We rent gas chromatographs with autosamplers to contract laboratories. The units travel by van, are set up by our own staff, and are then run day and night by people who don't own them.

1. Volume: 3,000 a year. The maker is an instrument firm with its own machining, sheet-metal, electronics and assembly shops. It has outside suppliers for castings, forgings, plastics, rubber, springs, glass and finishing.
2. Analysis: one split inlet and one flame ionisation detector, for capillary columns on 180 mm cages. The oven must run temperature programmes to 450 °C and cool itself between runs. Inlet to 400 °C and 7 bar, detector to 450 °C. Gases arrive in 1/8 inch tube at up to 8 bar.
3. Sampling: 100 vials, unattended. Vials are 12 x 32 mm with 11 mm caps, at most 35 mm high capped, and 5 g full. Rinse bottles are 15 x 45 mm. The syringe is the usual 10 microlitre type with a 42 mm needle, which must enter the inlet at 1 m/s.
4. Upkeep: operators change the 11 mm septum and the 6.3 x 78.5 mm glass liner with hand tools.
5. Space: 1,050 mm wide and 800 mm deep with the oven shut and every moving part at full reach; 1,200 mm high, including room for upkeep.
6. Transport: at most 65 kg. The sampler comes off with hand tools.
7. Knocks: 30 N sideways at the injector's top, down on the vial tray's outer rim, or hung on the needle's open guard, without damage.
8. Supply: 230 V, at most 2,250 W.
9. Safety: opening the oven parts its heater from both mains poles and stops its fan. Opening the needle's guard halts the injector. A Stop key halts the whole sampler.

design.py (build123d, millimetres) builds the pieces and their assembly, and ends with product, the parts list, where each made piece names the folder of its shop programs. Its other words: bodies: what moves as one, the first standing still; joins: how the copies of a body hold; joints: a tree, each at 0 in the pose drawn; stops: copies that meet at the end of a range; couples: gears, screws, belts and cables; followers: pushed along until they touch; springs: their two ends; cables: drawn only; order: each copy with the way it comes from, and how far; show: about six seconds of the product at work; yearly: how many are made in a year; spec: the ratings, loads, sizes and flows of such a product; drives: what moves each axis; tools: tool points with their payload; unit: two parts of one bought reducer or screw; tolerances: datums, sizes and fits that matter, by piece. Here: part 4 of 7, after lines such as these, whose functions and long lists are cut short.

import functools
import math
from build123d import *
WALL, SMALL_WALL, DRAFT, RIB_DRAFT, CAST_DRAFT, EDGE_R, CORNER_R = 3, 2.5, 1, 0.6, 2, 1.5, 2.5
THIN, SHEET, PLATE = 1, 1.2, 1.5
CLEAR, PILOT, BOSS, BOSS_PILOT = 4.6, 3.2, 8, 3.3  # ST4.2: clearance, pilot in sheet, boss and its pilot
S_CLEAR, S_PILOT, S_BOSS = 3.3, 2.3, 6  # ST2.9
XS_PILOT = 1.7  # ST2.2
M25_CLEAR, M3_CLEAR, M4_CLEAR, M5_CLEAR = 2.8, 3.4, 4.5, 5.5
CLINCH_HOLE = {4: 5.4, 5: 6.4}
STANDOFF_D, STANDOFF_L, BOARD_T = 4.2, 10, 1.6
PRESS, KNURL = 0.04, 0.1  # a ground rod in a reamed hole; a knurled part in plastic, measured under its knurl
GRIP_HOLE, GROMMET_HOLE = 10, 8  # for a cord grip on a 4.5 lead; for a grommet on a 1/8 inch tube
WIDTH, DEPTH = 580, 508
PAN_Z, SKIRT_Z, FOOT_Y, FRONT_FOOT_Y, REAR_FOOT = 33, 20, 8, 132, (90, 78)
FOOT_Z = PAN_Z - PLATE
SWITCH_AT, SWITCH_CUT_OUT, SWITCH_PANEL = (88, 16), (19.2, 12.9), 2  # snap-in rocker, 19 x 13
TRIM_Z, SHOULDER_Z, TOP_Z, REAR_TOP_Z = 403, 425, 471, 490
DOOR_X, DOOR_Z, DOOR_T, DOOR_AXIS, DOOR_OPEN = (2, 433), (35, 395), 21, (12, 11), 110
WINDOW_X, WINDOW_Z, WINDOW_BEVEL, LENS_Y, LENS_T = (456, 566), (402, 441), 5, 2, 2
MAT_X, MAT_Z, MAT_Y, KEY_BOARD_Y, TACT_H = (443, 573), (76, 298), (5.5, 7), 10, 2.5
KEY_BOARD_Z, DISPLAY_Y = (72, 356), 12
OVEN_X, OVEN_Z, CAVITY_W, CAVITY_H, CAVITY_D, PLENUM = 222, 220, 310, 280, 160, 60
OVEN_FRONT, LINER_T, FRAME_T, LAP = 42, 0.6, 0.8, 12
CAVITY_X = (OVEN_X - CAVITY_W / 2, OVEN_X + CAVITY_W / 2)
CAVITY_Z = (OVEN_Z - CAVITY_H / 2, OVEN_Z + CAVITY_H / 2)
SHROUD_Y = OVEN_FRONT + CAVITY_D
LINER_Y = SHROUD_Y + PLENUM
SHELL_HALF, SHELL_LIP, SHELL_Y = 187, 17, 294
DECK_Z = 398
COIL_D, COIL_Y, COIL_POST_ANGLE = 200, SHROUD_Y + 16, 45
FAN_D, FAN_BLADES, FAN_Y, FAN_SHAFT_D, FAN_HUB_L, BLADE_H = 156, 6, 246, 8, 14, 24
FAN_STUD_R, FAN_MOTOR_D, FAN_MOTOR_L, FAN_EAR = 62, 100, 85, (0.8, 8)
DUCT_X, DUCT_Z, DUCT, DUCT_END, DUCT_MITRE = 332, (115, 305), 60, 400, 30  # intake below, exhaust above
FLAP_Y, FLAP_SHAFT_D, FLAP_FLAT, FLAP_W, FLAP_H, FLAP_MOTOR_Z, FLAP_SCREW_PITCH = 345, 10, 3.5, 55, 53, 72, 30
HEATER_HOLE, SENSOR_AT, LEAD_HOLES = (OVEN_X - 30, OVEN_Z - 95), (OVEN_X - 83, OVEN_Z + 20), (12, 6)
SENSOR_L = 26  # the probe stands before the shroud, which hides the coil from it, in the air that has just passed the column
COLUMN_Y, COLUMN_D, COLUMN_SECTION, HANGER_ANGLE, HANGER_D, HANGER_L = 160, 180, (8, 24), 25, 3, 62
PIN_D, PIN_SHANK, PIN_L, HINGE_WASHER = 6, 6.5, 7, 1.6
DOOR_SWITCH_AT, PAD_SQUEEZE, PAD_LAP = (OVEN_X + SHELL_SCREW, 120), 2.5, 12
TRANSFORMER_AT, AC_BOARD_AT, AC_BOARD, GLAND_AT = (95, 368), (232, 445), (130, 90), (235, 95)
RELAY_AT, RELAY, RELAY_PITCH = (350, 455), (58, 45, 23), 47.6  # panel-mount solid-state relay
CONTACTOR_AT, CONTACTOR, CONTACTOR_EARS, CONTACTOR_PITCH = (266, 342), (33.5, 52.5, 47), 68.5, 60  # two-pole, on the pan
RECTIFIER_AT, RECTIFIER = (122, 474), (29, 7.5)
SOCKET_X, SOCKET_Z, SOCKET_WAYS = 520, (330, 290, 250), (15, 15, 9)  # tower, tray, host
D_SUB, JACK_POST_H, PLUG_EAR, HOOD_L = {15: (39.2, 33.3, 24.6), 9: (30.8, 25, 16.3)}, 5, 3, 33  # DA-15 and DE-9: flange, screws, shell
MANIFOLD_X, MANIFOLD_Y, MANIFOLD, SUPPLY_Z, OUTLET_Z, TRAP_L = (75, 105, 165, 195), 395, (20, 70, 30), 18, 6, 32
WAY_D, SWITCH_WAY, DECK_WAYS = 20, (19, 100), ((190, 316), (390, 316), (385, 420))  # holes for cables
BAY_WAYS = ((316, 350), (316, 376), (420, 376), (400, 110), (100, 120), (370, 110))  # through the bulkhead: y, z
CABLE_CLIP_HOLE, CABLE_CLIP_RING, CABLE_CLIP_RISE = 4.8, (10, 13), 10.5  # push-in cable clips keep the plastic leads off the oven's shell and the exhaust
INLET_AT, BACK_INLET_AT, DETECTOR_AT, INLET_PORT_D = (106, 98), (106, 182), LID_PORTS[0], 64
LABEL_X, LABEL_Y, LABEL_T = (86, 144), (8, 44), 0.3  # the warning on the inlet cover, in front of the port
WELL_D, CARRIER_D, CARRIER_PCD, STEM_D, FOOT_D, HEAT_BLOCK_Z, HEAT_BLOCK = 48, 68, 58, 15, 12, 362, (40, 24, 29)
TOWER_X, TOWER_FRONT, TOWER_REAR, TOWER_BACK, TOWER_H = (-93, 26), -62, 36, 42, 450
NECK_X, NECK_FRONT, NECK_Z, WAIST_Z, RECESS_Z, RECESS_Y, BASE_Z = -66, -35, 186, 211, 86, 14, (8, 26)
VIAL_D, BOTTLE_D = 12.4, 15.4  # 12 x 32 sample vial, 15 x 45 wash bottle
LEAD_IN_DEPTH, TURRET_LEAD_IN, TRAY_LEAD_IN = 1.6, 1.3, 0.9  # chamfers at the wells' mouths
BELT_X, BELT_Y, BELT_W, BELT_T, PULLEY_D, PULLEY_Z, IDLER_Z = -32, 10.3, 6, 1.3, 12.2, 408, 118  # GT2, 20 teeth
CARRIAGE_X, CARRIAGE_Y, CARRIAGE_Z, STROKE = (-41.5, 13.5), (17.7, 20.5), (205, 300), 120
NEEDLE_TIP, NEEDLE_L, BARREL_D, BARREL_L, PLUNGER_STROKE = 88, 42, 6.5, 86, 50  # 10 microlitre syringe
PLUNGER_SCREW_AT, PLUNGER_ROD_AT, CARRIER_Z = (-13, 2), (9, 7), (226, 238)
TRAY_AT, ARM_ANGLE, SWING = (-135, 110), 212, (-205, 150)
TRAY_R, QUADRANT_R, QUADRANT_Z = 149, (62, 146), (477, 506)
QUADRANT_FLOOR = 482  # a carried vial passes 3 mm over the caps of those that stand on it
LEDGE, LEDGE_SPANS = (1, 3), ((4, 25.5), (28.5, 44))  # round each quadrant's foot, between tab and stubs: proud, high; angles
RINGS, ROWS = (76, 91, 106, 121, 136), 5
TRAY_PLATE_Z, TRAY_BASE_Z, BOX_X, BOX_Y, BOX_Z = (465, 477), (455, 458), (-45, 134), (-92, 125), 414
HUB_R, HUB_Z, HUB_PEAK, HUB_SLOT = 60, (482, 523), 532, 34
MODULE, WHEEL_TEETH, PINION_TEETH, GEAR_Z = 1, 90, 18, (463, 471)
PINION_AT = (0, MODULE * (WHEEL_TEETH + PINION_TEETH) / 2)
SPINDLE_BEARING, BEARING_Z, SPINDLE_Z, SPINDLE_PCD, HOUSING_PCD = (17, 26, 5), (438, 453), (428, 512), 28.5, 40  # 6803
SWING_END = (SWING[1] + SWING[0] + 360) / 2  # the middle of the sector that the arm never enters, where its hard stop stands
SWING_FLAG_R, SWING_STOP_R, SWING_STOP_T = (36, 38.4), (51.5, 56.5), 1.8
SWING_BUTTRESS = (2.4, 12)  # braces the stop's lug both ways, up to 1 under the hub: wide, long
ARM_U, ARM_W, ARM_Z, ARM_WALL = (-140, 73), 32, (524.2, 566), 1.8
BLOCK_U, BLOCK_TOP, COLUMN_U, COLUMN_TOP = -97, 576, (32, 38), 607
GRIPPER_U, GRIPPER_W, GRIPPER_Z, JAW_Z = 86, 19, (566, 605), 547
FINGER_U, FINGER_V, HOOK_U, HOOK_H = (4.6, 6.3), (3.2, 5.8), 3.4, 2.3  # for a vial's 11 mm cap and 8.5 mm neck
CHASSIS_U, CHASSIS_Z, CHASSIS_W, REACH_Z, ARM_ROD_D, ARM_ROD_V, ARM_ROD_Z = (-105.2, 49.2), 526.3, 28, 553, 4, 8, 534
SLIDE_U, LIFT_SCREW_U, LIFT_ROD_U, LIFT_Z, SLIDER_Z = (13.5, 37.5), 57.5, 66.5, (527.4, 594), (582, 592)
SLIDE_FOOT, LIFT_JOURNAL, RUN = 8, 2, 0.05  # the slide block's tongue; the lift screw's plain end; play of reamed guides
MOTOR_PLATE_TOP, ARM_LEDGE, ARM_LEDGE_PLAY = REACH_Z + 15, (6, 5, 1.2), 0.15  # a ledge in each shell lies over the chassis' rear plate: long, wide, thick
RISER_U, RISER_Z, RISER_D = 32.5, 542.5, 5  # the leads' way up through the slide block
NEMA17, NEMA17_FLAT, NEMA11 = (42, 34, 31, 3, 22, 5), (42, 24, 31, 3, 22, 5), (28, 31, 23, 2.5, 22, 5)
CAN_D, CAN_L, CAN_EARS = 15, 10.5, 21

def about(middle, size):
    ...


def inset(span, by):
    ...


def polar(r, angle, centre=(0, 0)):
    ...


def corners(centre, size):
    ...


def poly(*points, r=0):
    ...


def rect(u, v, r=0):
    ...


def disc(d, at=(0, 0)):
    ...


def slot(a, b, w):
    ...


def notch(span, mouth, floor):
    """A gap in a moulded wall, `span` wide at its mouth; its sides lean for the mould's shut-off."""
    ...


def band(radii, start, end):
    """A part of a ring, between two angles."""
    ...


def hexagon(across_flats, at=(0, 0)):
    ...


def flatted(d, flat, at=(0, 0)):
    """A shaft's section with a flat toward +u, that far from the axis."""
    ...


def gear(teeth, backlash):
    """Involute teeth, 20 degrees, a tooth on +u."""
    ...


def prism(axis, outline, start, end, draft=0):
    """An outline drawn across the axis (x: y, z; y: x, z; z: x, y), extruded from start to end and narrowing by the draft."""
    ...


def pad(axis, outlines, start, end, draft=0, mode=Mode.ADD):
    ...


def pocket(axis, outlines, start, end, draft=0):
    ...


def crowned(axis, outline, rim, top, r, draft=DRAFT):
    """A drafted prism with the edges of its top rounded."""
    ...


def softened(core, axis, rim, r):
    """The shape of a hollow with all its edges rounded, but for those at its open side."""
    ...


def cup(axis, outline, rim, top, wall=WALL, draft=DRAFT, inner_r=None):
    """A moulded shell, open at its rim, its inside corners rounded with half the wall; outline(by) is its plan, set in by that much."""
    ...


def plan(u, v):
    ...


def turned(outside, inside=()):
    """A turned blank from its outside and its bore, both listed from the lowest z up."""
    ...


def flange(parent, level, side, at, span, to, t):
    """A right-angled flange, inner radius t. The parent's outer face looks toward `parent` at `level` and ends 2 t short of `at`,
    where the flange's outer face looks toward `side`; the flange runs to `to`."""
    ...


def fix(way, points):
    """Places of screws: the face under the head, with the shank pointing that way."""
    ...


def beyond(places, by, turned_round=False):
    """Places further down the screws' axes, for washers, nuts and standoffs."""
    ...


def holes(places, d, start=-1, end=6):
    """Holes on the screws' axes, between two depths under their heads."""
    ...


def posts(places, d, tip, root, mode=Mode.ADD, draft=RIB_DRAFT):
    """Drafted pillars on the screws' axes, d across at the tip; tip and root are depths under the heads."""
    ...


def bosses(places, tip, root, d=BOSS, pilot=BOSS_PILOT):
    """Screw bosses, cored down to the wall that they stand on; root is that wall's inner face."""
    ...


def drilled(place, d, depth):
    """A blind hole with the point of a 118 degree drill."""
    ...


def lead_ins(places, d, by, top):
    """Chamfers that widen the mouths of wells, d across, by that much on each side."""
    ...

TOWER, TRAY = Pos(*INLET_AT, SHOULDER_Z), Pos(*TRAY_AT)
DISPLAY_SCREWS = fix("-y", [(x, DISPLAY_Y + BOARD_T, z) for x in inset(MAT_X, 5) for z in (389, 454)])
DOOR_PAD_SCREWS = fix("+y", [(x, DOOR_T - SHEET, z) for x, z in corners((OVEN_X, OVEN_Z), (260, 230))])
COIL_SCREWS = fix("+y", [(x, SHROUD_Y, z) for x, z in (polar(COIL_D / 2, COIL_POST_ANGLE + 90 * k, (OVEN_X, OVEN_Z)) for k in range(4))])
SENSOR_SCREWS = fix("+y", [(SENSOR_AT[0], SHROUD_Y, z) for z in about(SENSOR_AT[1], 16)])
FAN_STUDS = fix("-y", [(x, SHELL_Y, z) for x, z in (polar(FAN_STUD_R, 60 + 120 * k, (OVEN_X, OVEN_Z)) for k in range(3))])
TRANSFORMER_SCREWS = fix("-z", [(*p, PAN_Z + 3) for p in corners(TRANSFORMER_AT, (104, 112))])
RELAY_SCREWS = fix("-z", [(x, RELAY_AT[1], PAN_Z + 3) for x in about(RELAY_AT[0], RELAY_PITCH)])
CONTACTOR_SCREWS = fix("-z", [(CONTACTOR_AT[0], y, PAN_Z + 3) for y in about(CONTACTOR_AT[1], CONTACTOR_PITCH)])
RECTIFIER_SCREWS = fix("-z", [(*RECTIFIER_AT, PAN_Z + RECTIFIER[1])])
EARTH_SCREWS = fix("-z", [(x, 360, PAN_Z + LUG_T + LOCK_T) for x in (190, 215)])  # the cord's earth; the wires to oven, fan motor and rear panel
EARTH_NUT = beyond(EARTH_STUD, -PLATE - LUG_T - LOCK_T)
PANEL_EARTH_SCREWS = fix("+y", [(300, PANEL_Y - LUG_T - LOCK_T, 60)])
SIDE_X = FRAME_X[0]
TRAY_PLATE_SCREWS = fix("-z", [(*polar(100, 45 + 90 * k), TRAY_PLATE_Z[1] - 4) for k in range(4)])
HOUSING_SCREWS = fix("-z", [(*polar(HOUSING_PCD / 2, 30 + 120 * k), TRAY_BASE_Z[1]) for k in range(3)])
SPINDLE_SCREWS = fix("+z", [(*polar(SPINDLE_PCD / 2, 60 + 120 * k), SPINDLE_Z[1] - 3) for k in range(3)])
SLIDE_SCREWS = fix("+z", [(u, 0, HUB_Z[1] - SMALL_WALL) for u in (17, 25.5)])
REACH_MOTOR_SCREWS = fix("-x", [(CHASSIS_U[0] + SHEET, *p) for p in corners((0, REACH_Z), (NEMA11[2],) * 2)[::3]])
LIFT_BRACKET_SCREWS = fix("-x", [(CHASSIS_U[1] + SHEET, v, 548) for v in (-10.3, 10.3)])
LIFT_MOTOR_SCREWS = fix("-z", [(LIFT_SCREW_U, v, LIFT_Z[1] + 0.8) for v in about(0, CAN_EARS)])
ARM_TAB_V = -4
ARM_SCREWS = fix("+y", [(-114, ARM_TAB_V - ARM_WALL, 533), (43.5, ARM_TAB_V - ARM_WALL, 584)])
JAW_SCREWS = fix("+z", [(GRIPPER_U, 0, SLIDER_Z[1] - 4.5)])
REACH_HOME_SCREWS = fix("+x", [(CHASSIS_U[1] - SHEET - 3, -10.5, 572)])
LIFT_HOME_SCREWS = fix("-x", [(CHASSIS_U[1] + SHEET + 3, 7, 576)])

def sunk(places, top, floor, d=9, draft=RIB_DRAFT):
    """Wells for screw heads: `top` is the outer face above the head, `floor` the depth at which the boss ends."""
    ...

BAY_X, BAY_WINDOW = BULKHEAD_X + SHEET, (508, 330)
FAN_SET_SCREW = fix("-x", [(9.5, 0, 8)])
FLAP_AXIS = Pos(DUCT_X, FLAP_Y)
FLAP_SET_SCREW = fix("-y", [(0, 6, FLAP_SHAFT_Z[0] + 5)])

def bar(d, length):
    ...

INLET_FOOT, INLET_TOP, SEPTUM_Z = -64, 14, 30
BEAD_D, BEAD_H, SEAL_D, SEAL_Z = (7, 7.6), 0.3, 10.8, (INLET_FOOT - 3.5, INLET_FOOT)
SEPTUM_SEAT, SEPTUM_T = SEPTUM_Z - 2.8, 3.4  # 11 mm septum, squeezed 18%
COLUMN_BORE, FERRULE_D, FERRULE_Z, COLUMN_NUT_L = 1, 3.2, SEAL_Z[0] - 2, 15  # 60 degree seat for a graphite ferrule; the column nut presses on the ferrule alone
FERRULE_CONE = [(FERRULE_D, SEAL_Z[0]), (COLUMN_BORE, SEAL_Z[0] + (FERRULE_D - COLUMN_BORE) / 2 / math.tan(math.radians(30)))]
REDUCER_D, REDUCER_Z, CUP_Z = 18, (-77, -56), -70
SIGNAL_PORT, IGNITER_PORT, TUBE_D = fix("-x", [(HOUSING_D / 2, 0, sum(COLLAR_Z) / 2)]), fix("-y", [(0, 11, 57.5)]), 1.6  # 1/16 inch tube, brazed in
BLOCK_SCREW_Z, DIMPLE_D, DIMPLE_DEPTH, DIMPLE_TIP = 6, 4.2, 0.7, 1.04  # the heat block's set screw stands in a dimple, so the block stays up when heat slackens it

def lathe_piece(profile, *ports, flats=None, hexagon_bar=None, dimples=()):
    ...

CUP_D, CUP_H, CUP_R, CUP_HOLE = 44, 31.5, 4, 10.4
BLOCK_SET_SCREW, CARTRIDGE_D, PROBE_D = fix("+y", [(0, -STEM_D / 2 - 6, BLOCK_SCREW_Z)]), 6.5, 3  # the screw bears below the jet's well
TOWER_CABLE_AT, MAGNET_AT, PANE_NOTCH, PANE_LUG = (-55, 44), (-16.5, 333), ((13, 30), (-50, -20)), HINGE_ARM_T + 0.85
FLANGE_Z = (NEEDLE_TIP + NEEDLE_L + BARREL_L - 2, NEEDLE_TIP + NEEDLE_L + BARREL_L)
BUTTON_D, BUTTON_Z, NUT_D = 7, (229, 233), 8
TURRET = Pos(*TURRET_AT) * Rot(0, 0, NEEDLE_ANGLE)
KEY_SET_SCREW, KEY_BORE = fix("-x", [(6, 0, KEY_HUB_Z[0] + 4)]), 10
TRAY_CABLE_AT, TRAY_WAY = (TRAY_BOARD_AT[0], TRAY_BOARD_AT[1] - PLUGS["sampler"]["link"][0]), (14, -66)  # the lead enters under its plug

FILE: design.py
def make_tray_plate():
    rim, top = TRAY_PLATE_Z
    with BuildPart() as plate:
        add(crowned("z", disc(2 * TRAY_R), rim, top, 0))
        add(crowned("z", disc(2 * (TRAY_R - SMALL_WALL)), rim, top - SMALL_WALL, SMALL_WALL / 2), mode=Mode.SUBTRACT)
        pad("z", disc(2 * QUADRANT_R[0] - 0.6), top, top + 4, DRAFT)  # the quadrants lie between this ring and the tabs
        pocket("z", disc(2 * QUADRANT_R[0] - 4.6), top + 4, top, DRAFT)
        with PolarLocations(0, 4):
            add(prism("z", rect((QUADRANT_R[1] + 0.2, TRAY_R - 0.6), (-8, 8)), top, top + 6, DRAFT))
        with PolarLocations(0, 4, 45):  # keys inside each quadrant's side walls
            add([prism("z", rect((120, 135), sorted((way * 2.45, way * 4.45))), top, top + 4, DRAFT) for way in (-1, 1)])
        with Locations(Rot(0, 0, ARM_ANGLE + 90 + SWING_END)):
            pad("z", rect(SWING_STOP_R, about(0, SWING_STOP_T + 0.1)), top, HUB_Z[0] + 3, RIB_DRAFT)  # the hub's stop rib meets this lug
            pad("z", rect(about(sum(SWING_STOP_R) / 2, SWING_BUTTRESS[0]), about(0, SWING_BUTTRESS[1])), top, HUB_Z[0] - 1, RIB_DRAFT)
        sunk(TRAY_PLATE_SCREWS, -4, WALL)
        pocket("z", disc(100), top - SMALL_WALL, top + 1)
    return plate.part


def quadrant_body(by):
    """A quadrant's outside, set in by that much."""
    (inner, outer), rim, top, apex = inset(QUADRANT_R, by), QUADRANT_Z[0], QUADRANT_Z[1] - by, (0.7 + 0.64 * by) * math.sqrt(2)
    with BuildPart() as body:
        pad("z", poly((apex, 0), (apex + 160, -160), (apex + 160, 160)), rim, top, RIB_DRAFT)
        add(Rot(0, 0, 180) * prism("z", disc(2 * outer), rim, top, RIB_DRAFT), mode=Mode.INTERSECT)
        add(Rot(0, 0, 180) * prism("z", disc(2 * inner + 0.6), top, rim, RIB_DRAFT), mode=Mode.SUBTRACT)
        if not by:
            fillet(body.edges().group_by(Axis.Z)[-1], 0.8)
    return body.part


PORT_ANGLES, PORT_Z, PORT_D = (-27, 27), 487, 4.4
VIAL_PLACES = [polar(r, 90 / ROWS * (k - ROWS // 2)) for r in RINGS for k in range(ROWS)]


def make_quadrant():
    (rim, top), mouth = QUADRANT_Z, VIAL_D + 0.55
    with BuildPart() as quadrant:
        add(quadrant_body(0))
        add(quadrant_body(SMALL_WALL), mode=Mode.SUBTRACT)
        pad("z", [band(about(QUADRANT_R[1], 2 * LEDGE[0]), way * start, way * end) for start, end in LEDGE_SPANS for way in (-1, 1)], rim, rim + LEDGE[1])
        pad("z", [disc(VIAL_D + 4, at) for at in VIAL_PLACES], top - 1, QUADRANT_FLOOR - 2, RIB_DRAFT)
        pocket("z", [disc(mouth, at) for at in VIAL_PLACES], top + 1, QUADRANT_FLOOR, RIB_DRAFT)
        lead_ins(VIAL_PLACES, mouth - 0.1, TRAY_LEAD_IN, top)
        add([Rot(0, 0, a) * prism("x", disc(PORT_D, (0, PORT_Z)), QUADRANT_R[1] - 1.5, QUADRANT_R[1] + 7) for a in PORT_ANGLES])  # stubs for coolant hoses, left closed
    return quadrant.part


BEARING_D, BEARING_OD, BEARING_W = SPINDLE_BEARING
BEARING_SEAT = BEARING_OD - 0.01  # 6803, N7
BEARING_HOUSING = ([(31, BEARING_Z[0]), (32, BEARING_Z[0] + 0.5), (32, TRAY_BASE_Z[0] - 5), (48, TRAY_BASE_Z[0] - 5), (48, TRAY_BASE_Z[0]), (32, TRAY_BASE_Z[0]), (32, TRAY_BASE_Z[1] - 0.5), (31, TRAY_BASE_Z[1])],
                   [(BEARING_OD + 0.6, BEARING_Z[0]), (BEARING_SEAT, BEARING_Z[0] + 0.3), (BEARING_SEAT, BEARING_Z[0] + BEARING_W), (24, BEARING_Z[0] + BEARING_W), (24, BEARING_Z[1]), (BEARING_SEAT, BEARING_Z[1]),
                    (BEARING_SEAT, TRAY_BASE_Z[1] - 0.3), (BEARING_OD + 0.6, TRAY_BASE_Z[1])])
WHEEL_SEAT, WHEEL_FLAT = 19.8, 8.9
SPINDLE = ([(15, SPINDLE_Z[0]), (16, SPINDLE_Z[0] + 0.5), (16, BEARING_Z[0] - 1.5), (14.4, BEARING_Z[0] - 1.5), (14.4, BEARING_Z[0] + 0.5), (BEARING_D - 0.6, BEARING_Z[0] + 0.5), (BEARING_D, BEARING_Z[0] + 0.8),
            (BEARING_D, TRAY_BASE_Z[1]), (WHEEL_SEAT, TRAY_BASE_Z[1]), (WHEEL_SEAT, GEAR_Z[1]), (22, GEAR_Z[1]), (22, SPINDLE_Z[1] - 3), (36, SPINDLE_Z[1] - 3), (36, SPINDLE_Z[1]),
            (14, SPINDLE_Z[1]), (14, SPINDLE_Z[1] + 3.5), (13, SPINDLE_Z[1] + 4)], [(9, SPINDLE_Z[0]), (9, SPINDLE_Z[1] + 4)])
PINION = ([(12, TRAY_BASE_Z[0] + 2.5), (13, TRAY_BASE_Z[0] + 3), (13, GEAR_Z[0]), (MODULE * (PINION_TEETH + 2), GEAR_Z[0]), (MODULE * (PINION_TEETH + 2), GEAR_Z[1])], [(5, TRAY_BASE_Z[0] + 2.5), (5, GEAR_Z[1])])
PINION_SET_SCREW, BACKLASH = fix("-x", [(6, 0, GEAR_Z[0] - 2.8)]), 0.1


def make_bearing_housing():
    with BuildPart() as housing:
        turned(*BEARING_HOUSING)
        holes(HOUSING_SCREWS, 3, 0, 9)
    return housing.part


SPACER = tuple([(d, BEARING_Z[0] + BEARING_W), (d, BEARING_Z[1])] for d in (19.8, BEARING_D + 0.1))


def make_bearing_spacer():  # lets the spindle's nut be drawn tight without loading the balls
    return lathe_piece(SPACER)


def make_spindle():  # knurled under the wheel
    with BuildPart() as spindle:
        turned(*SPINDLE)
        pocket("z", rect((WHEEL_FLAT, 12), (-8, 8)), TRAY_BASE_Z[1], GEAR_Z[1])
        holes(SPINDLE_SCREWS, S_CLEAR, 0, 3)
    return spindle.part


def make_pinion():
    with BuildPart() as pinion:
        turned(*PINION)
        pad("z", [gear(PINION_TEETH, BACKLASH)], *GEAR_Z, mode=Mode.INTERSECT)
        turned(PINION[0][:3], [(5, PINION[0][0][1]), (5, GEAR_Z[0])])
        holes(PINION_SET_SCREW, 3, -1, 6)
    return pinion.part


def make_wheel():
    low, high = GEAR_Z
    with BuildPart() as wheel:
        pad("z", disc(MODULE * WHEEL_TEETH - 6), low, high)
        pocket("z", disc(MODULE * WHEEL_TEETH - 8), low, high - SMALL_WALL, DRAFT)
        pad("z", disc(WHEEL_SEAT + 5.4), high - 1, low - 3, DRAFT)
        pad("z", band(SWING_FLAG_R, -90 - ARM_ANGLE - SWING_END, -90 - ARM_ANGLE), high - 1, low, DRAFT)  # home flag: it covers the sensor on one side of zero only
        fillet(wheel.edges().filter_by(GeomType.CIRCLE).filter_by_position(Axis.Z, *about(high - SMALL_WALL, 0.1)), 1)  # the roots of rim, flag and hub
        pad("z", gear(WHEEL_TEETH, BACKLASH) - disc(MODULE * WHEEL_TEETH - 7), low, high)
        pocket("z", flatted(WHEEL_SEAT - KNURL, WHEEL_FLAT), low - 4, high + 1)
    return wheel.part


@functools.cache
def hub_body(by):
    """The hub's outside, set in by that much."""
    low, floor = HUB_Z
    with BuildPart() as body:
        turned([(2 * (HUB_R - by), low), (2 * (HUB_R - by) - 1.2, floor + 0.8 - by), (36, HUB_PEAK - by)])
        add(crowned("z", rect(about(0, 3 * HUB_R), about(0, HUB_SLOT + 2 * by + 0.4)), HUB_PEAK + 1, floor - by, SMALL_WALL / 2), mode=Mode.SUBTRACT)
    return body.part


def make_hub():
    hollow = hub_body(SMALL_WALL)
    roof_edges = hollow.edges().filter_by(GeomType.LINE, reverse=True).sort_by(Axis.Z)[1:]
    with BuildPart() as hub:
        add(hub_body(0))
        add(hollow.fillet(SMALL_WALL / 2, roof_edges), mode=Mode.SUBTRACT)
        bosses(SPINDLE_SCREWS, 3, HUB_Z[1] - SMALL_WALL - SPINDLE_Z[1] + 3, S_BOSS, S_PILOT)
        pad("z", disc(18.4), HUB_Z[1] - 2, SPINDLE_Z[1] + 0.5, RIB_DRAFT)  # takes the spindle's pilot
        fillet(hub.edges().sort_by_distance((0, 9.2, HUB_Z[1] - SMALL_WALL))[0], 1)
        add(crowned("z", disc(14.2), SPINDLE_Z[1], HUB_Z[1] - SMALL_WALL, 1, RIB_DRAFT), mode=Mode.SUBTRACT)
        pocket("x", poly((-2.8, SPINDLE_Z[1]), (2.8, SPINDLE_Z[1]), (2.5, HUB_Z[1] - SMALL_WALL), (-2.5, HUB_Z[1] - SMALL_WALL)), 5, 11)  # way for the arm's leads
        pad("z", rect(about(0, SWING_STOP_T + 0.8), (SWING_STOP_R[0] - 0.4, HUB_R - 1.5)), HUB_Z[1], HUB_Z[0], RIB_DRAFT)  # stop rib: the leads can't be wound past one turn
        fillet(hub.edges(Select.NEW).sort_by(SortBy.LENGTH)[-2:], 0.6)  # its root on the wall; the tray's lug passes too near for more
        pad("z", [rect(SLIDE_U, (way * (SLIDE_FOOT / 2 + 0.03), way * (SLIDE_FOOT / 2 + 2))) for way in (-1, 1)], HUB_Z[1] - 1, HUB_Z[1] + 0.8)  # keys that clock the slide block
        pocket("z", disc(RISER_D, (RISER_U, 0)), HUB_Z[1] - SMALL_WALL, HUB_Z[1] + 1)
        holes(SLIDE_SCREWS, M3_CLEAR)
    return hub.part


# ================================================================ Arm

SLIDE_SECTION = [(SLIDE_FOOT / 2, HUB_Z[1]), (SLIDE_FOOT / 2, 529), (13, 529), (13, 538.5), (7, 538.5), (7, REACH_Z + 7)]
SLIDE_OUTLINE = [*SLIDE_SECTION, *((-v, z) for v, z in SLIDE_SECTION[::-1])]
BUSH_OD, BUSH_L, SLIDE_TAP = 5.5, 6, 6.5


def make_slide_block():
    with BuildPart() as block:
        pad("x", poly(*SLIDE_OUTLINE, r=0.5), *SLIDE_U)
        pocket("x", [disc(BUSH_OD, (v, ARM_ROD_Z)) for v in (-ARM_ROD_V, ARM_ROD_V)] + [disc(NUT_D - PRESS, (0, REACH_Z))], *SLIDE_U)
        holes(SLIDE_SCREWS, 3, 0, SMALL_WALL + SLIDE_TAP)
        for screw in beyond(SLIDE_SCREWS, SMALL_WALL):
            drilled(screw, 2.5, SLIDE_TAP + 2.5)
        pocket("z", disc(RISER_D, (RISER_U, 0)), HUB_Z[1], RISER_Z)
        pocket("y", disc(RISER_D + 2, (RISER_U, RISER_Z)), -8, 8)
    return block.part


ARM_SLOT, CHASSIS_STRIP = ((CHASSIS_U[0] - 1, CHASSIS_U[1] - 1), about(0, 10)), (9.3, 13.3)  # the strip keeps out of the shell's rounded corner

def make_arm_chassis():
    width, strip = about(0, CHASSIS_W), CHASSIS_STRIP
    with BuildPart() as chassis:
        pad("z", rect(inset(CHASSIS_U, 2 * SHEET), strip), CHASSIS_Z, CHASSIS_Z + SHEET)
        for side, at, way, top in (("-x", CHASSIS_U[0], 1, MOTOR_PLATE_TOP), ("+x", CHASSIS_U[1], -1, 572)):
            flange("-z", CHASSIS_Z, side, at, strip, top, SHEET)
            pad("x", rect(width, (CHASSIS_Z + 3, top)), at, at + way * SHEET)
        sensor = REACH_HOME_SCREWS[0].position
        pad("x", rect(about(sensor.Y, 7), (sensor.Z - 4, sensor.Z + 4)), CHASSIS_U[1] - SHEET, CHASSIS_U[1])
        pocket("x", [slot((p.position.Y, p.position.Z), (2 * p.position.Y, p.position.Z), 5.6) for p in REACH_MOTOR_SCREWS], CHASSIS_U[1] - SHEET, CHASSIS_U[1])  # ways for the key to the motor's screws
        pocket("x", [disc(ARM_ROD_D - PRESS, (v, ARM_ROD_Z)) for v in (-ARM_ROD_V, ARM_ROD_V)], *inset(CHASSIS_U, -1))
        pocket("x", disc(NEMA11[4] + 0.2, (0, REACH_Z)), CHASSIS_U[0] - 1, CHASSIS_U[0] + 2)
        holes(REACH_MOTOR_SCREWS, M25_CLEAR)
        holes(LIFT_BRACKET_SCREWS, S_PILOT)
        holes(REACH_HOME_SCREWS, XS_PILOT)
    return chassis.part


def make_arm_rod():
    return bar(ARM_ROD_D, CHASSIS_U[1] - CHASSIS_U[0])


LIFT_ROD_D, LIFT_NUT_D, LIFT_WAY = 3, 6, (7, 588)


def make_lift_bracket():
    back, width, tab_z = CHASSIS_U[1], about(0, CHASSIS_W), about(ARM_SCREWS[1].position.Z, 9)
    with BuildPart() as bracket:
        pad("x", rect(width, inset(LIFT_Z, 2 * SHEET)), back, back + SHEET)
        flange("-x", back, "-z", LIFT_Z[0], width, LIFT_ROD_U + 4, SHEET)
        flange("-x", back, "+z", LIFT_Z[1], width, LIFT_ROD_U + 4, SHEET)
        pocket("x", rect((width[0] - 1, ARM_TAB_V + 2 * SHEET), inset(tab_z, -1.5)), back - 1, back + 2)
        flange("+x", back + SHEET, "-y", ARM_TAB_V, tab_z, 39, SHEET)
        pocket("z", disc(LIFT_ROD_D - PRESS, (LIFT_ROD_U, 0)), *inset(LIFT_Z, -1))
        pocket("z", disc(LIFT_NUT_D + 0.3, (LIFT_SCREW_U, 0)), LIFT_Z[1] - 2, LIFT_Z[1] + 1)
        pocket("z", disc(LIFT_JOURNAL + RUN, (LIFT_SCREW_U, 0)), LIFT_Z[0] - 1, LIFT_Z[0] + 2)
        holes(LIFT_BRACKET_SCREWS, S_CLEAR)
        pocket("x", disc(3, LIFT_WAY), back - 1, back + 2)
        holes(LIFT_MOTOR_SCREWS + LIFT_HOME_SCREWS, XS_PILOT)
        holes(ARM_SCREWS[1:] + REACH_HOME_SCREWS, S_CLEAR)
    return bracket.part


def make_lift_rod():
    return bar(LIFT_ROD_D, LIFT_Z[1] - LIFT_Z[0])


def arm_plan(by):
    (rear, front), low, beam = inset(ARM_U, by), ARM_Z[0] + by, ARM_Z[1] - by
    return poly((rear, low), (front, low), (front, COLUMN_TOP - by), (COLUMN_U[1] + 0.9 * by, COLUMN_TOP - by), (COLUMN_U[0] + 0.9 * by, beam), (BLOCK_U - 0.85 * by, beam),
                (BLOCK_U - 2 - 0.85 * by, BLOCK_TOP - by), (rear, BLOCK_TOP - by), r=0 if by else 2)


def arm_notch(side):
    """One half of the slot under the arm, in which the slide block runs."""
    return notch(inset(ARM_SLOT[0], -0.6), 0, side * ARM_SLOT[1][1])


def arm_half(side):
    (length, width, t), wall, under = ARM_LEDGE, ARM_W / 2 - ARM_WALL, MOTOR_PLATE_TOP + ARM_LEDGE_PLAY
    cup("y", arm_plan, 0, side * ARM_W / 2, ARM_WALL)
    pad("y", rect(about(CHASSIS_U[0], length), (under, under + t)), side * (wall + 0.5), side * (wall - width), RIB_DRAFT)  # keeps the rear end off the hub, and the front wall off the slider
    pocket("z", arm_notch(side), ARM_Z[0] - 1, ARM_Z[0] + 3)
    pocket("x", rect((-2, 2), inset(LIFT_Z, 1)), ARM_U[1] - 3, ARM_U[1] + 1)  # the slider's way


def make_arm_shell():
    with BuildPart() as shell:
        arm_half(1)
        for screw, tip in zip(ARM_SCREWS, (ARM_WALL, ARM_WALL + SHEET)):
            bosses([screw], tip, ARM_W / 2 - ARM_TAB_V, S_BOSS - 0.4, S_PILOT)
        pad("y", disc(20, (-118, 554)), ARM_W / 2 - 0.5, ARM_W / 2 + 0.6)
    return shell.part


def make_arm_cover():
    with BuildPart() as cover:
        arm_half(-1)
        depth = ARM_TAB_V - ARM_WALL + ARM_W / 2
        posts(ARM_SCREWS, 8.6, ARM_WALL, 0.5 - depth)
        posts(ARM_SCREWS, 5.8, 0, -depth - 1, Mode.SUBTRACT)
        holes(ARM_SCREWS, S_CLEAR)
    return cover.part


SHELF_Z, STRIP_U = SLIDER_Z[1] - SMALL_WALL, (ARM_U[1] + 0.4, ARM_U[1] + 3.2)
JAW_PEG_D, JAW_PEG_PITCH = 2, 9


def make_slider(machined=True):
    low, high = SLIDER_Z
    core = lambda: [disc(LIFT_NUT_D + 3.8, (LIFT_SCREW_U, 0)), disc(LIFT_ROD_D + 3.6, (LIFT_ROD_U, 0)), rect((LIFT_SCREW_U, STRIP_U[1] - 1), (-1.5, 1.5)),
                    rect((LIFT_SCREW_U - 2, LIFT_SCREW_U), (0, 8.8))]  # the last is the home flag
    with BuildPart() as slider:
        for strip_end, core_end in ((GRIPPER_Z[1], high), (GRIPPER_Z[0] - 4, low)):
            pad("z", rect(STRIP_U, (-8, 8)), SHELF_Z, strip_end, RIB_DRAFT)
            pad("z", core(), SHELF_Z, core_end, RIB_DRAFT)
        pad("z", rect((STRIP_U[0] + 1, GRIPPER_U + 7), (-6.5, 6.5)), SHELF_Z, high)
        pocket("z", [disc(LIFT_NUT_D - KNURL, (LIFT_SCREW_U, 0)), disc(LIFT_ROD_D + (RUN if machined else -0.3), (LIFT_ROD_U, 0)), disc(S_CLEAR, (GRIPPER_U, 0))], low - 1, high + 1)
        pocket("z", [disc(JAW_PEG_D + 0.2, (u, 0)) for u in about(GRIPPER_U, JAW_PEG_PITCH)], SHELF_Z, high)
    return slider.part


GRIPPER_PLAN = plan(about(GRIPPER_U + 0.1, GRIPPER_W + 0.4), about(0, GRIPPER_W))


SLIDER_NOTCH = notch(about(0, 16.4), GRIPPER_Z[0], SLIDER_Z[1] + 0.2)


def make_gripper_cover():
    with BuildPart() as cover:
        add(crowned("z", GRIPPER_PLAN(0), *GRIPPER_Z, EDGE_R, RIB_DRAFT))
        add(softened(prism("z", GRIPPER_PLAN(1.6), GRIPPER_Z[0], GRIPPER_Z[1] - 1.8, RIB_DRAFT), "z", GRIPPER_Z[0], 0.8), mode=Mode.SUBTRACT)
        bosses(JAW_SCREWS, 4.5, GRIPPER_Z[1] - 1.8 - JAW_SCREWS[0].position.Z, S_BOSS, S_PILOT)
        pocket("x", SLIDER_NOTCH, STRIP_U[1] - 1, STRIP_U[1] + 3)
    return cover.part


JAW_HEAD_Z = JAW_SCREWS[0].position.Z
JAW_SLIT = poly((-FINGER_V[0] - 0.3, JAW_Z - 25), (FINGER_V[0] + 0.3, JAW_Z - 25), (FINGER_V[0] - 0.45, JAW_HEAD_Z), (0.45 - FINGER_V[0], JAW_HEAD_Z))


def make_jaw():
    """Four fingers snap under a vial's cap with 0.8 N. They let go when the arm swings aside while a well holds the vial."""
    inner, outer = FINGER_U
    half = [(outer, SHELF_Z), (outer, JAW_Z), (outer - 1, JAW_Z), (HOOK_U, JAW_Z + HOOK_H - 0.3), (HOOK_U, JAW_Z + HOOK_H), (inner, JAW_Z + HOOK_H), (inner, JAW_HEAD_Z)]
    with BuildPart() as jaw:
        pad("y", poly(*half, *((-u, z) for u, z in half[::-1])), -FINGER_V[1], FINGER_V[1])
        pocket("x", JAW_SLIT, -outer, outer)
        pad("z", [disc(JAW_PEG_D, (u, 0)) for u in about(0, JAW_PEG_PITCH)], SHELF_Z, SHELF_Z + 2)
        pocket("z", disc(S_CLEAR), JAW_HEAD_Z, SHELF_Z)
    return jaw.part


# ================================================================ Bought parts, drawn simply

def make_screw(d, length, tapping=False):
    head, high = (1.9 * d, 0.83 * d) if tapping else {2.5: (4.5, 2.5), 3: (5.6, 2.4), 4: (8, 3.1), 5: (9.5, 3.7)}[d]
    tip = (0.2 * d, 0.8 * d) if tapping else (0.77 * d, 0.12 * d)
    with BuildPart() as screw:
        turned([(tip[0], -length), (d, tip[1] - length), (d, 0), (head, 0), (head, 0.55 * high), (head * (0.65 if d != 2.5 else 0.9), high)])
        pocket("z", hexagon(0.75 * d), 0.4 * high, high)
    return screw.part


def make_set_screw(d, length):
    with BuildPart() as screw:
        turned([(0.77 * d, -length), (d, 0.12 * d - length), (d, 0)])
        pocket("z", hexagon(d / 2), -0.4 * length, 0)
    return screw.part


def make_ring(bore, outside, length, start=0):
    with BuildPart() as ring:
        turned([(outside, start), (outside, start + length)], [(bore, start), (bore, start + length)])
    return ring.part


def make_nut(d, across_flats, height):
    with BuildPart() as nut:
        pad("z", hexagon(across_flats), 0, height)
        pocket("z", disc(d), 0, height)
    return nut.part


def make_stack(*steps, bore=0):
    """Cylinders along z, each (diameter, from, to)."""
    with BuildPart() as part:
        for d, start, end in steps:
            pad("z", disc(d), start, end)
        if bore:
            pocket("z", disc(bore), -200, 200)
    return part.part


def make_clinch(d, outside, height):
    return make_stack((CLINCH_HOLE[d], -0.9, 0), (outside, 0, height), bore=d)


def make_stator(size, rear_holes=False):
    """A stepper motor's fixed part: its face on z = 0, its body below."""
    body, length, pitch, screw, pilot, shaft = size
    with BuildPart() as stator:
        pad("z", rect(about(0, body), about(0, body)), -length, 0)
        chamfer(stator.edges().filter_by(Axis.Z), body / 14)
        pad("z", disc(pilot), 0, 2)
        pocket("z", disc(shaft + 0.2), 2, 3 - length)
        pocket("z", disc(body * 0.6), -4, 5 - length)
        for start in (-4.5, -length)[:1 + rear_holes]:
            pocket("z", [disc(screw, at) for at in corners((0, 0), (pitch, pitch))], start, start + 4.5)
    return stator.part


def make_rotor(size, reach, flat=True):
    body, length, *_, shaft = size
    with BuildPart() as rotor:
        pad("z", disc(shaft), 3.2 - length, reach)
        pad("z", disc(body * 0.6 - 0.4), -4.2, 5.2 - length)
        if flat:
            pocket("z", rect((shaft / 2 - 0.5, shaft), (-shaft, shaft)), 2.5, reach)
    return rotor.part


def stator_threads(size, rear_holes=False):
    return [thread(False, size[3], (*at, start), (*at, start + way * 4.5)) for start, way in ((0, -1), (-size[1], 1))[:1 + rear_holes] for at in corners((0, 0), (size[2],) * 2)]


def thread(male, d, start, end, pitch=None):
    return {"male": male, "d": d, "pitch": pitch or {2.5: 0.45, 3: 0.5, 4: 0.7, 5: 0.8}.get(d, 1), "from": list(start), "to": list(end)}


def make_can_stator():
    with BuildPart() as stator:
        pad("z", disc(CAN_D), 0, CAN_L)
        pad("z", slot((0, -CAN_EARS / 2), (0, CAN_EARS / 2), 5), 0, 0.8)
        pocket("z", [disc(2.4, (0, v)) for v in about(0, CAN_EARS)], 0, 1)
        pocket("z", disc(3.2), 0, 9.5)
        pocket("z", disc(8.4), 1.5, 8.5)
    return stator.part


PULLEY_SET_SCREW = fix("-x", [(6, 0, -7.25)])


def make_pulley(idler=False):
    """GT2, 20 teeth, drawn at its outside diameter; the belt's middle is on z = 0."""
    with BuildPart() as pulley:
        add(make_stack((PULLEY_D, -3.5, 3.5), (16, -4.5, -3.5), (16, 3.5, 4.5), *([] if idler else [(16, -10, -4.5)])))
        pocket("z", disc(5.1 if idler else 5), -11, 5)
        if idler:
            pocket("z", disc(8.1), -2.1, 2.1)
        else:
            holes(PULLEY_SET_SCREW, 3, -3, 6)
    return pulley.part


def make_belt():
    ends = ((BELT_Y, IDLER_Z), (BELT_Y, PULLEY_Z))
    with BuildPart() as belt:
        pad("x", slot(*ends, PULLEY_D + 2 * BELT_T), *about(BELT_X, BELT_W))
        pocket("x", slot(*ends, PULLEY_D), *about(BELT_X, BELT_W))
    return belt.part


def make_home_sensor():
    with BuildPart() as sensor:
        pad("z", rect((-3, 15), (-3, 3), 1), -3, 0)
        pocket("z", disc(2.4), -3, 0)
    return sensor.part


def make_syringe():
    with BuildPart() as syringe:
        turned([(0.6, NEEDLE_TIP), (0.6, NEEDLE_TIP + NEEDLE_L), (BARREL_D - 1, NEEDLE_TIP + NEEDLE_L), (BARREL_D, NEEDLE_TIP + NEEDLE_L + 0.5), (BARREL_D, FLANGE_Z[0]), (12, FLANGE_Z[0]), (12, FLANGE_Z[1])])
        pocket("z", disc(1.1), NEEDLE_TIP + NEEDLE_L + 8, FLANGE_Z[1])
    return syringe.part


def make_fan_stator():
    ear = SHELL_Y + PLATE + FAN_EAR[0]
    with BuildPart() as motor:
        pad("y", [disc(FAN_MOTOR_D, (OVEN_X, OVEN_Z)), *(slot((OVEN_X, OVEN_Z), (p.position.X, p.position.Z), 16) for p in FAN_STUDS)], ear, ear + FAN_EAR[1])
        pad("y", disc(FAN_MOTOR_D, (OVEN_X, OVEN_Z)), ear, ear + FAN_MOTOR_L)
        pocket("y", disc(FAN_SHAFT_D + 0.2, (OVEN_X, OVEN_Z)), ear, ear + FAN_MOTOR_L - 4)
        pocket("y", disc(50, (OVEN_X, OVEN_Z)), ear + 15, ear + FAN_MOTOR_L - 15)
        holes(FAN_STUDS, M4_CLEAR, -20, 0)
    return motor.part


def make_fan_rotor():
    end = FAN_Y - SHELL_Y - PLATE - FAN_EAR[0]
    with BuildPart() as rotor:
        add(make_stack((FAN_SHAFT_D, end - FAN_MOTOR_L + 4.2, FAN_HUB_L + 1), (49.5, end - FAN_MOTOR_L + 15.2, end - 15.2)))
        pocket("z", rect((FAN_SHAFT_D / 2 - 0.5, 6), (-4, 4)), -2, FAN_HUB_L + 1)
    return rotor.part


def make_oven_coil():
    with BuildPart() as coil:
        add(Pos(OVEN_X, COIL_Y, OVEN_Z) * Rot(90, 0, 0) * Solid.make_torus(COIL_D / 2, 4))
        pad("y", [disc(14, (p.position.X, p.position.Z)) for p in COIL_SCREWS], SHROUD_Y + FRAME_T, COIL_Y + 7)
        holes(COIL_SCREWS, 3, 0, 8)
    return coil.part


def make_oven_sensor():
    with BuildPart() as sensor:
        pad("y", rect(about(SENSOR_AT[0], 7), about(SENSOR_AT[1], 23), 2), SHROUD_Y + FRAME_T, SHROUD_Y + FRAME_T + 3)
        pad("y", disc(PROBE_D, SENSOR_AT), SHROUD_Y + 2, SHROUD_Y - SENSOR_L)
        holes(SENSOR_SCREWS, 3)
    return sensor.part


def make_wool(x, y, z, *ways):
    with BuildPart() as board:
        pad("z", rect(x, y), *z)
        for axis, outlines, span in ways:
            pocket(axis, outlines, *span)
    return board.part


DOOR_PAD = (inset(CAVITY_X, -PAD_LAP), inset(CAVITY_Z, -PAD_LAP))


def make_door_pad():
    with BuildPart() as cushion:
        add(crowned("y", rect(*DOOR_PAD, 8), DOOR_T, OVEN_FRONT + PAD_SQUEEZE, 4, 0))
        holes(DOOR_PAD_SCREWS, 4, 0, 10)
    return cushion.part


def make_transformer():
    x, y = TRANSFORMER_AT
    with BuildPart() as transformer:
        pad("z", rect(about(x, 124), about(y, 126), 4), PAN_Z, PAN_Z + 3)
        pad("z", rect(about(x, 124), about(y, 72)), PAN_Z + 3, PAN_Z + 133)
        pad("z", rect(about(x, 80), about(y, 120), 18), PAN_Z + 26, PAN_Z + 110)
        holes(TRANSFORMER_SCREWS, M5_CLEAR)
    return transformer.part


def make_relay():
    x, y = RELAY_AT
    with BuildPart() as relay:
        pad("z", rect(about(x, RELAY[0]), about(y, RELAY[1]), 3), PAN_Z, PAN_Z + RELAY[2])
        pocket("z", [slot((x + way * RELAY_PITCH / 2, y), (x + way * RELAY[0], y), 11) for way in (-1, 1)], PAN_Z + 3, PAN_Z + RELAY[2])
        holes(RELAY_SCREWS, CLEAR)
    return relay.part


def make_contactor():
    x, y = CONTACTOR_AT
    with BuildPart() as contactor:
        pad("z", rect(about(x, CONTACTOR[0]), about(y, CONTACTOR[1]), 1), PAN_Z, PAN_Z + CONTACTOR[2])
        pad("z", rect(about(x, 20), about(y, CONTACTOR_EARS), 3), PAN_Z, PAN_Z + 3)
        pocket("z", [disc(9, (x, v)) for v in about(y, CONTACTOR_PITCH)], PAN_Z + 3, PAN_Z + CONTACTOR[2])
        holes(CONTACTOR_SCREWS, CLEAR)
    return contactor.part


def make_rectifier():
    side, high = RECTIFIER
    with BuildPart() as rectifier:
        pad("z", rect(about(0, side), about(0, side), 2), 0, high)
        pad("z", [rect(about(u, 6.3), about(v, 0.8)) for u, v in corners((0, 0), (18, 18))], high, high + 12)
        pocket("z", disc(5), 0, high)
    return rectifier.part


def make_lead_bush(at, hole):
    """Lines a lead's way through the oven's back wall."""
    with BuildPart() as bush:
        pad("y", disc(hole - 0.1, at), LINER_Y - 1, SHELL_Y + PLATE)
        pad("y", disc(hole + 4, at), SHELL_Y + PLATE, SHELL_Y + PLATE + 3)
        pocket("y", disc(0.6 * hole, at), LINER_Y - 1, SHELL_Y + PLATE + 3)
    return bush.part


def make_inlet_fan():
    """A radial blower: it draws through its top, under the fan cover's slots, and blows forward under the inlet cover."""
    ears = corners((0, 0), (40, 40))[::3]
    with BuildPart() as fan:
        pad("z", [disc(49), rect((5, 25), (-27, 0)), slot(*ears, 6.5)], 0, 15)
        pocket("z", [disc(45), rect((6.5, 23.5), (-27, -5))], 1.5, 13.5)
        pocket("z", [disc(33), *(disc(S_CLEAR, at) for at in ears)], 1.5, 15)
        pocket("z", [disc(S_CLEAR, at) for at in ears], 0, 1.5)
        pad("z", [disc(20), *(slot(polar(9, a), polar(19, a + 20), 1) for a in range(0, 360, 30))], 1.5, 12.5)
    return fan.part


def make_display():
    with BuildPart() as display:
        pad("y", rect(inset(MAT_X, 1), (384.5, 458.5)), DISPLAY_Y, DISPLAY_Y + BOARD_T)
        pad("y", rect(inset(WINDOW_X, -3), inset(WINDOW_Z, -3)), LENS_Y + LENS_T + 1, DISPLAY_Y)
        holes(DISPLAY_SCREWS, S_CLEAR)
    return display.part


def make_rocker():
    with BuildPart() as switch:
        pad("z", rect(about(0, 19), about(0, 12.7)), -11, 0)
        pad("z", rect(about(0, 7.8), about(0, 4.8)), -17.1, -11)
        pad("z", rect(about(0, 21), about(0, 15)), 0, 2)
        pad("y", poly((-8.3, 2), (8.3, 2), (8.3, 5.1), (-8.3, 3.1)), -5, 5)
        barb = ((8.7, -10), (9.5, -10), (10.2, -SWITCH_PANEL - 0.2), (9.5, -SWITCH_PANEL - 0.2), (9.5, -0.5), (8.7, -0.5))
        for way in (-1, 1):
            pocket("z", rect((way * 7.7, way * 10), (-3.5, 3.5)), -9.5, 0)
            pad("y", poly(*((way * u, z) for u, z in barb)), -3, 3)
    return switch.part


def socket_shell(ways, grow=0):
    return rect(about(0, D_SUB[ways][2] + 2 * grow), about(0, 8 + 2 * grow), 2 + grow)


def make_socket(ways):
    width, pitch, _ = D_SUB[ways]
    with BuildPart() as socket:
        pad("z", rect(about(0, width), about(0, 12.5), 1), -SHEET - 3, -SHEET)
        pad("z", socket_shell(ways), -12, JACK_POST_H - 0.2)
        pocket("z", [disc(3, (u, 0)) for u in about(0, pitch)], -6, 0)
    return socket.part


def make_jack_post():
    with BuildPart() as post:
        pad("z", hexagon(5), 0, JACK_POST_H)
        pad("z", disc(3), -5, 0)
        pocket("z", disc(3), 1, JACK_POST_H)
    return post.part


def make_gland():
    with BuildPart() as gland:
        pad("z", hexagon(19), 0, 3.5)
        turned([(16, -8), (16, 0), (15.2, 0), (15.2, 5.5), (21.2, 5.5), (21.2, 19), (15.2, 25)])
        pocket("z", disc(9), -8, 25)
    return gland.part


def make_fitting(d, length, across_flats, height, bore=2):
    """A tube fitting: its thread below z = 0, its hexagon and its tube nut above."""
    with BuildPart() as fitting:
        pad("z", hexagon(across_flats), 0, 4)
        add(make_stack((d, -length, 0), (across_flats * 0.7, 4, height - 7)))
        pad("z", hexagon(across_flats * 0.85), height - 7, height)
        pocket("z", disc(bore), -length, height)
    return fitting.part


def make_column_nut():
    with BuildPart() as nut:
        pad("z", disc(5), 0, -9)
        pad("z", hexagon(6.35), -9, -COLUMN_NUT_L)
        pocket("z", disc(COLUMN_BORE), 0, -COLUMN_NUT_L)
    return nut.part


def make_ferrule():
    outside = [(FERRULE_D, FERRULE_Z), *FERRULE_CONE]
    return lathe_piece((outside, [(0.5, outside[0][1]), (0.5, outside[-1][1])]))


def make_column():
    with BuildPart() as column:
        pad("y", disc(COLUMN_D + COLUMN_SECTION[0]), *about(0, COLUMN_SECTION[1]))
        pocket("y", disc(COLUMN_D - COLUMN_SECTION[0]), *about(0, COLUMN_SECTION[1]))
        fillet(column.edges().filter_by(GeomType.CIRCLE), 3)
    return column.part


def make_septum():  # the needle's slit, which the squeeze shuts, is drawn as a fine hole
    return make_stack((11, SEPTUM_SEAT, SEPTUM_SEAT + SEPTUM_T), bore=0.3)


def make_base_seal():
    """Its cross groove leads the split flow from the liner's bore to the gap round the liner, inside the stem's bead. Its cone takes the ferrule."""
    with BuildPart() as seal:
        turned([(SEAL_D, z) for z in SEAL_Z], [*FERRULE_CONE, (COLUMN_BORE, INLET_FOOT)])
        pocket("z", [slot(polar(3, angle), polar(-3, angle), 0.9) for angle in (0, 90)], INLET_FOOT - 0.5, INLET_FOOT)
    return seal.part


def make_cup_wool():
    with BuildPart() as wool:
        add(crowned("z", disc(CUP_D - 0.2), CUP_H, 0, CUP_R + 0.2, 0))
        pocket("z", disc(REDUCER_D + 1), 0, CUP_H)
    return wool.part


def make_o_ring():
    with BuildPart() as ring:
        add(Solid.make_torus(3.75, 0.75))
    return ring.part


def make_warning_label():
    with BuildPart() as label:
        pad("z", rect(LABEL_X, LABEL_Y, 2), SHOULDER_Z, SHOULDER_Z + LABEL_T)
    return label.part


def make_hinge_pin():
    with BuildPart() as pin:
        turned([(PIN_D - 1.5, -PIN_L), (PIN_D, 1.5 - PIN_L), (PIN_D, -PLATE), (PIN_SHANK, -PLATE), (PIN_SHANK, 0)])
    return pin.part


def make_bushing():
    """Lines a cable's way through a sheet; its flange lies on z = 0."""
    return make_stack((WAY_D + 0.08, -5, 0), (WAY_D + 3, 0, 1.5), bore=WAY_D - 5)


def make_cord_grip():
    """Holds a 4.5 lead in a wall; its flange lies on z = 0."""
    return lathe_piece(([(GRIP_HOLE + 0.08, -4), (GRIP_HOLE + 0.08, 0), (GRIP_HOLE + 2.5, 0), (GRIP_HOLE + 2.5, 2)], [(7, -4), (4.5, -0.5), (4.5, 2)]))


def make_cable_clip():
    """A ring on a split arrowhead that snaps into a sheet, whose face is z = 0."""
    shank, barb, under = CABLE_CLIP_HOLE - 0.1, CABLE_CLIP_HOLE + 0.7, -PLATE - 0.05
    with BuildPart() as clip:
        turned([(3.5, -5), (barb, under - 0.5), (barb, under), (shank, under), (shank, 0), (6.2, 0), (6.2, 1.5), (5, 2), (4, CABLE_CLIP_RISE - CABLE_CLIP_RING[0] / 2)])
        pocket("x", rect(about(0, 2), (-6, 3)), -4, 4)
        pad("x", disc(CABLE_CLIP_RING[1], (0, CABLE_CLIP_RISE)), -2.5, 2.5)
        pocket("x", disc(CABLE_CLIP_RING[0], (0, CABLE_CLIP_RISE)), -3, 3)
    return clip.part


def make_lamp():
    with BuildPart() as lamp:
        add(make_stack((3.8, 0, 1), (3, 1, 3.66)))
        add(Pos(0, 0, 3.66) * Solid.make_sphere(1.5, angle1=0))
        pad("z", [rect(about(u, 0.5), about(0, 0.5)) for u in (-1.25, 1.25)], 0, -4)
    return lamp.part


def make_hood():
    width, pitch, shell = D_SUB[15]
    with BuildPart() as hood:
        add(crowned("z", rect(about(0, shell + 1.4), about(0, 14), 3), JACK_POST_H, HOOD_L, 2, 0))
        pad("z", rect(about(0, width), about(0, 12.5), 1), JACK_POST_H, JACK_POST_H + PLUG_EAR)
        pad("z", socket_shell(15, 0.6), 0, JACK_POST_H)
        pocket("z", socket_shell(15, 0.05), 0, JACK_POST_H)
        pocket("z", [disc(3.2, (u, 0)) for u in about(0, pitch)], 0, JACK_POST_H + PLUG_EAR)
    return hood.part


def make_mains_plug():
    with BuildPart() as plug:
        turned([(12, -22), (16, 0), (37, 16), (37, 34)])
        pad("z", [disc(4.8, (u, 0)) for u in about(0, 19)], 34, 53)
    return plug.part


# ================================================================ Assembly

HERE = Location()
INLET, DETECTOR = Pos(*INLET_AT, DECK_Z), Pos(*DETECTOR_AT, DECK_Z)
STEMS = (INLET, DETECTOR)
BLOCKS = [stem * Pos(0, 0, HEAT_BLOCK_Z - DECK_Z) for stem in STEMS]
MANIFOLDS = [Pos(x, MANIFOLD_Y, DECK_Z) for x in MANIFOLD_X]
FAN = Plane((OVEN_X, FAN_Y, OVEN_Z), x_dir=(1, 0, 0), z_dir=(0, -1, 0)).location
FLAP_MOTOR = Pos(DUCT_X, FLAP_Y, FLAP_MOTOR_Z) * Rot(0, 0, 90)
TURRET_MOTOR_Z = BASE_Z[1] + NEMA11[1]
CARRIAGE_MOTOR = Plane((SIDE_X, BELT_Y, PULLEY_Z), x_dir=(0, 1, 0), z_dir=(1, 0, 0)).location
IDLER = Plane((BELT_X, BELT_Y, IDLER_Z), x_dir=(0, 1, 0), z_dir=(1, 0, 0)).location
PLUNGER_MOTOR = Pos(*PLUNGER_SCREW_AT, CARRIAGE_Z[1]) * Rot(180, 0, 0)
SWING_MOTOR = Pos(*PINION_AT, TRAY_BASE_Z[0])
REACH_MOTOR = Plane((CHASSIS_U[0], 0, REACH_Z), x_dir=(0, 1, 0), z_dir=(1, 0, 0)).location
LIFT_MOTOR = Pos(LIFT_SCREW_U, 0, LIFT_Z[1])
PINION_TURN = -90 - (90 - ARM_ANGLE) % (360 / WHEEL_TEETH) * -WHEEL_TEETH / PINION_TEETH + 180 / PINION_TEETH  # a gap faces the wheel's tooth
PINION_PLACE = Pos(*PINION_AT) * Rot(0, 0, PINION_TURN)
SOCKETS = [Plane((SOCKET_X, DEPTH, z), x_dir=(1, 0, 0), z_dir=(0, 1, 0)).location for z in SOCKET_Z]
MAINS_PLUG = Plane((170, 540, 18.5), x_dir=(0, 1, 0), z_dir=(-1, 0, 0)).location
WAY_PLACES = fix("-z", [(*at, DECK_Z) for at in DECK_WAYS]) + fix("-x", [(BAY_X, *at) for at in BAY_WAYS])

GRIP_PLACES = [*fix("-z", [(*SWITCH_WAY, PAN_Z)]), TOWER * fix("-y", [(TOWER_CABLE_AT[0], TOWER_BACK, TOWER_CABLE_AT[1])])[0], TRAY * fix("+z", [(*TRAY_CABLE_AT, BOX_Z)])[0]]
PAN_NUTS = fix("+z", [(p.position.X, p.position.Y, FOOT_Z) for p in EARTH_SCREWS + RELAY_SCREWS + CONTACTOR_SCREWS + RECTIFIER_SCREWS])
EARTH_POINTS = EARTH_SCREWS + PANEL_EARTH_SCREWS + EARTH_NUT
CONTACT = DETECTOR * SIGNAL_PORT[0]
PULLEY_PLACE = CARRIAGE_MOTOR * Rot(0, 0, 180) * Pos(0, 0, BELT_X - SIDE_X)
IDLER_SCREW = fix("-x", [(BELT_X + 5, BELT_Y, IDLER_Z)])
FAN_SET, FLAP_SET = [FAN * FAN_SET_SCREW[0]], [FLAP_AXIS * FLAP_SET_SCREW[0]]
BLOCK_SETS = [block * beyond(BLOCK_SET_SCREW, DIMPLE_TIP)[0] for block in BLOCKS]
KEY_SET, PINION_SET, PULLEY_SET = [TURRET * KEY_SET_SCREW[0]], [PINION_PLACE * PINION_SET_SCREW[0]], [PULLEY_PLACE * PULLEY_SET_SCREW[0]]
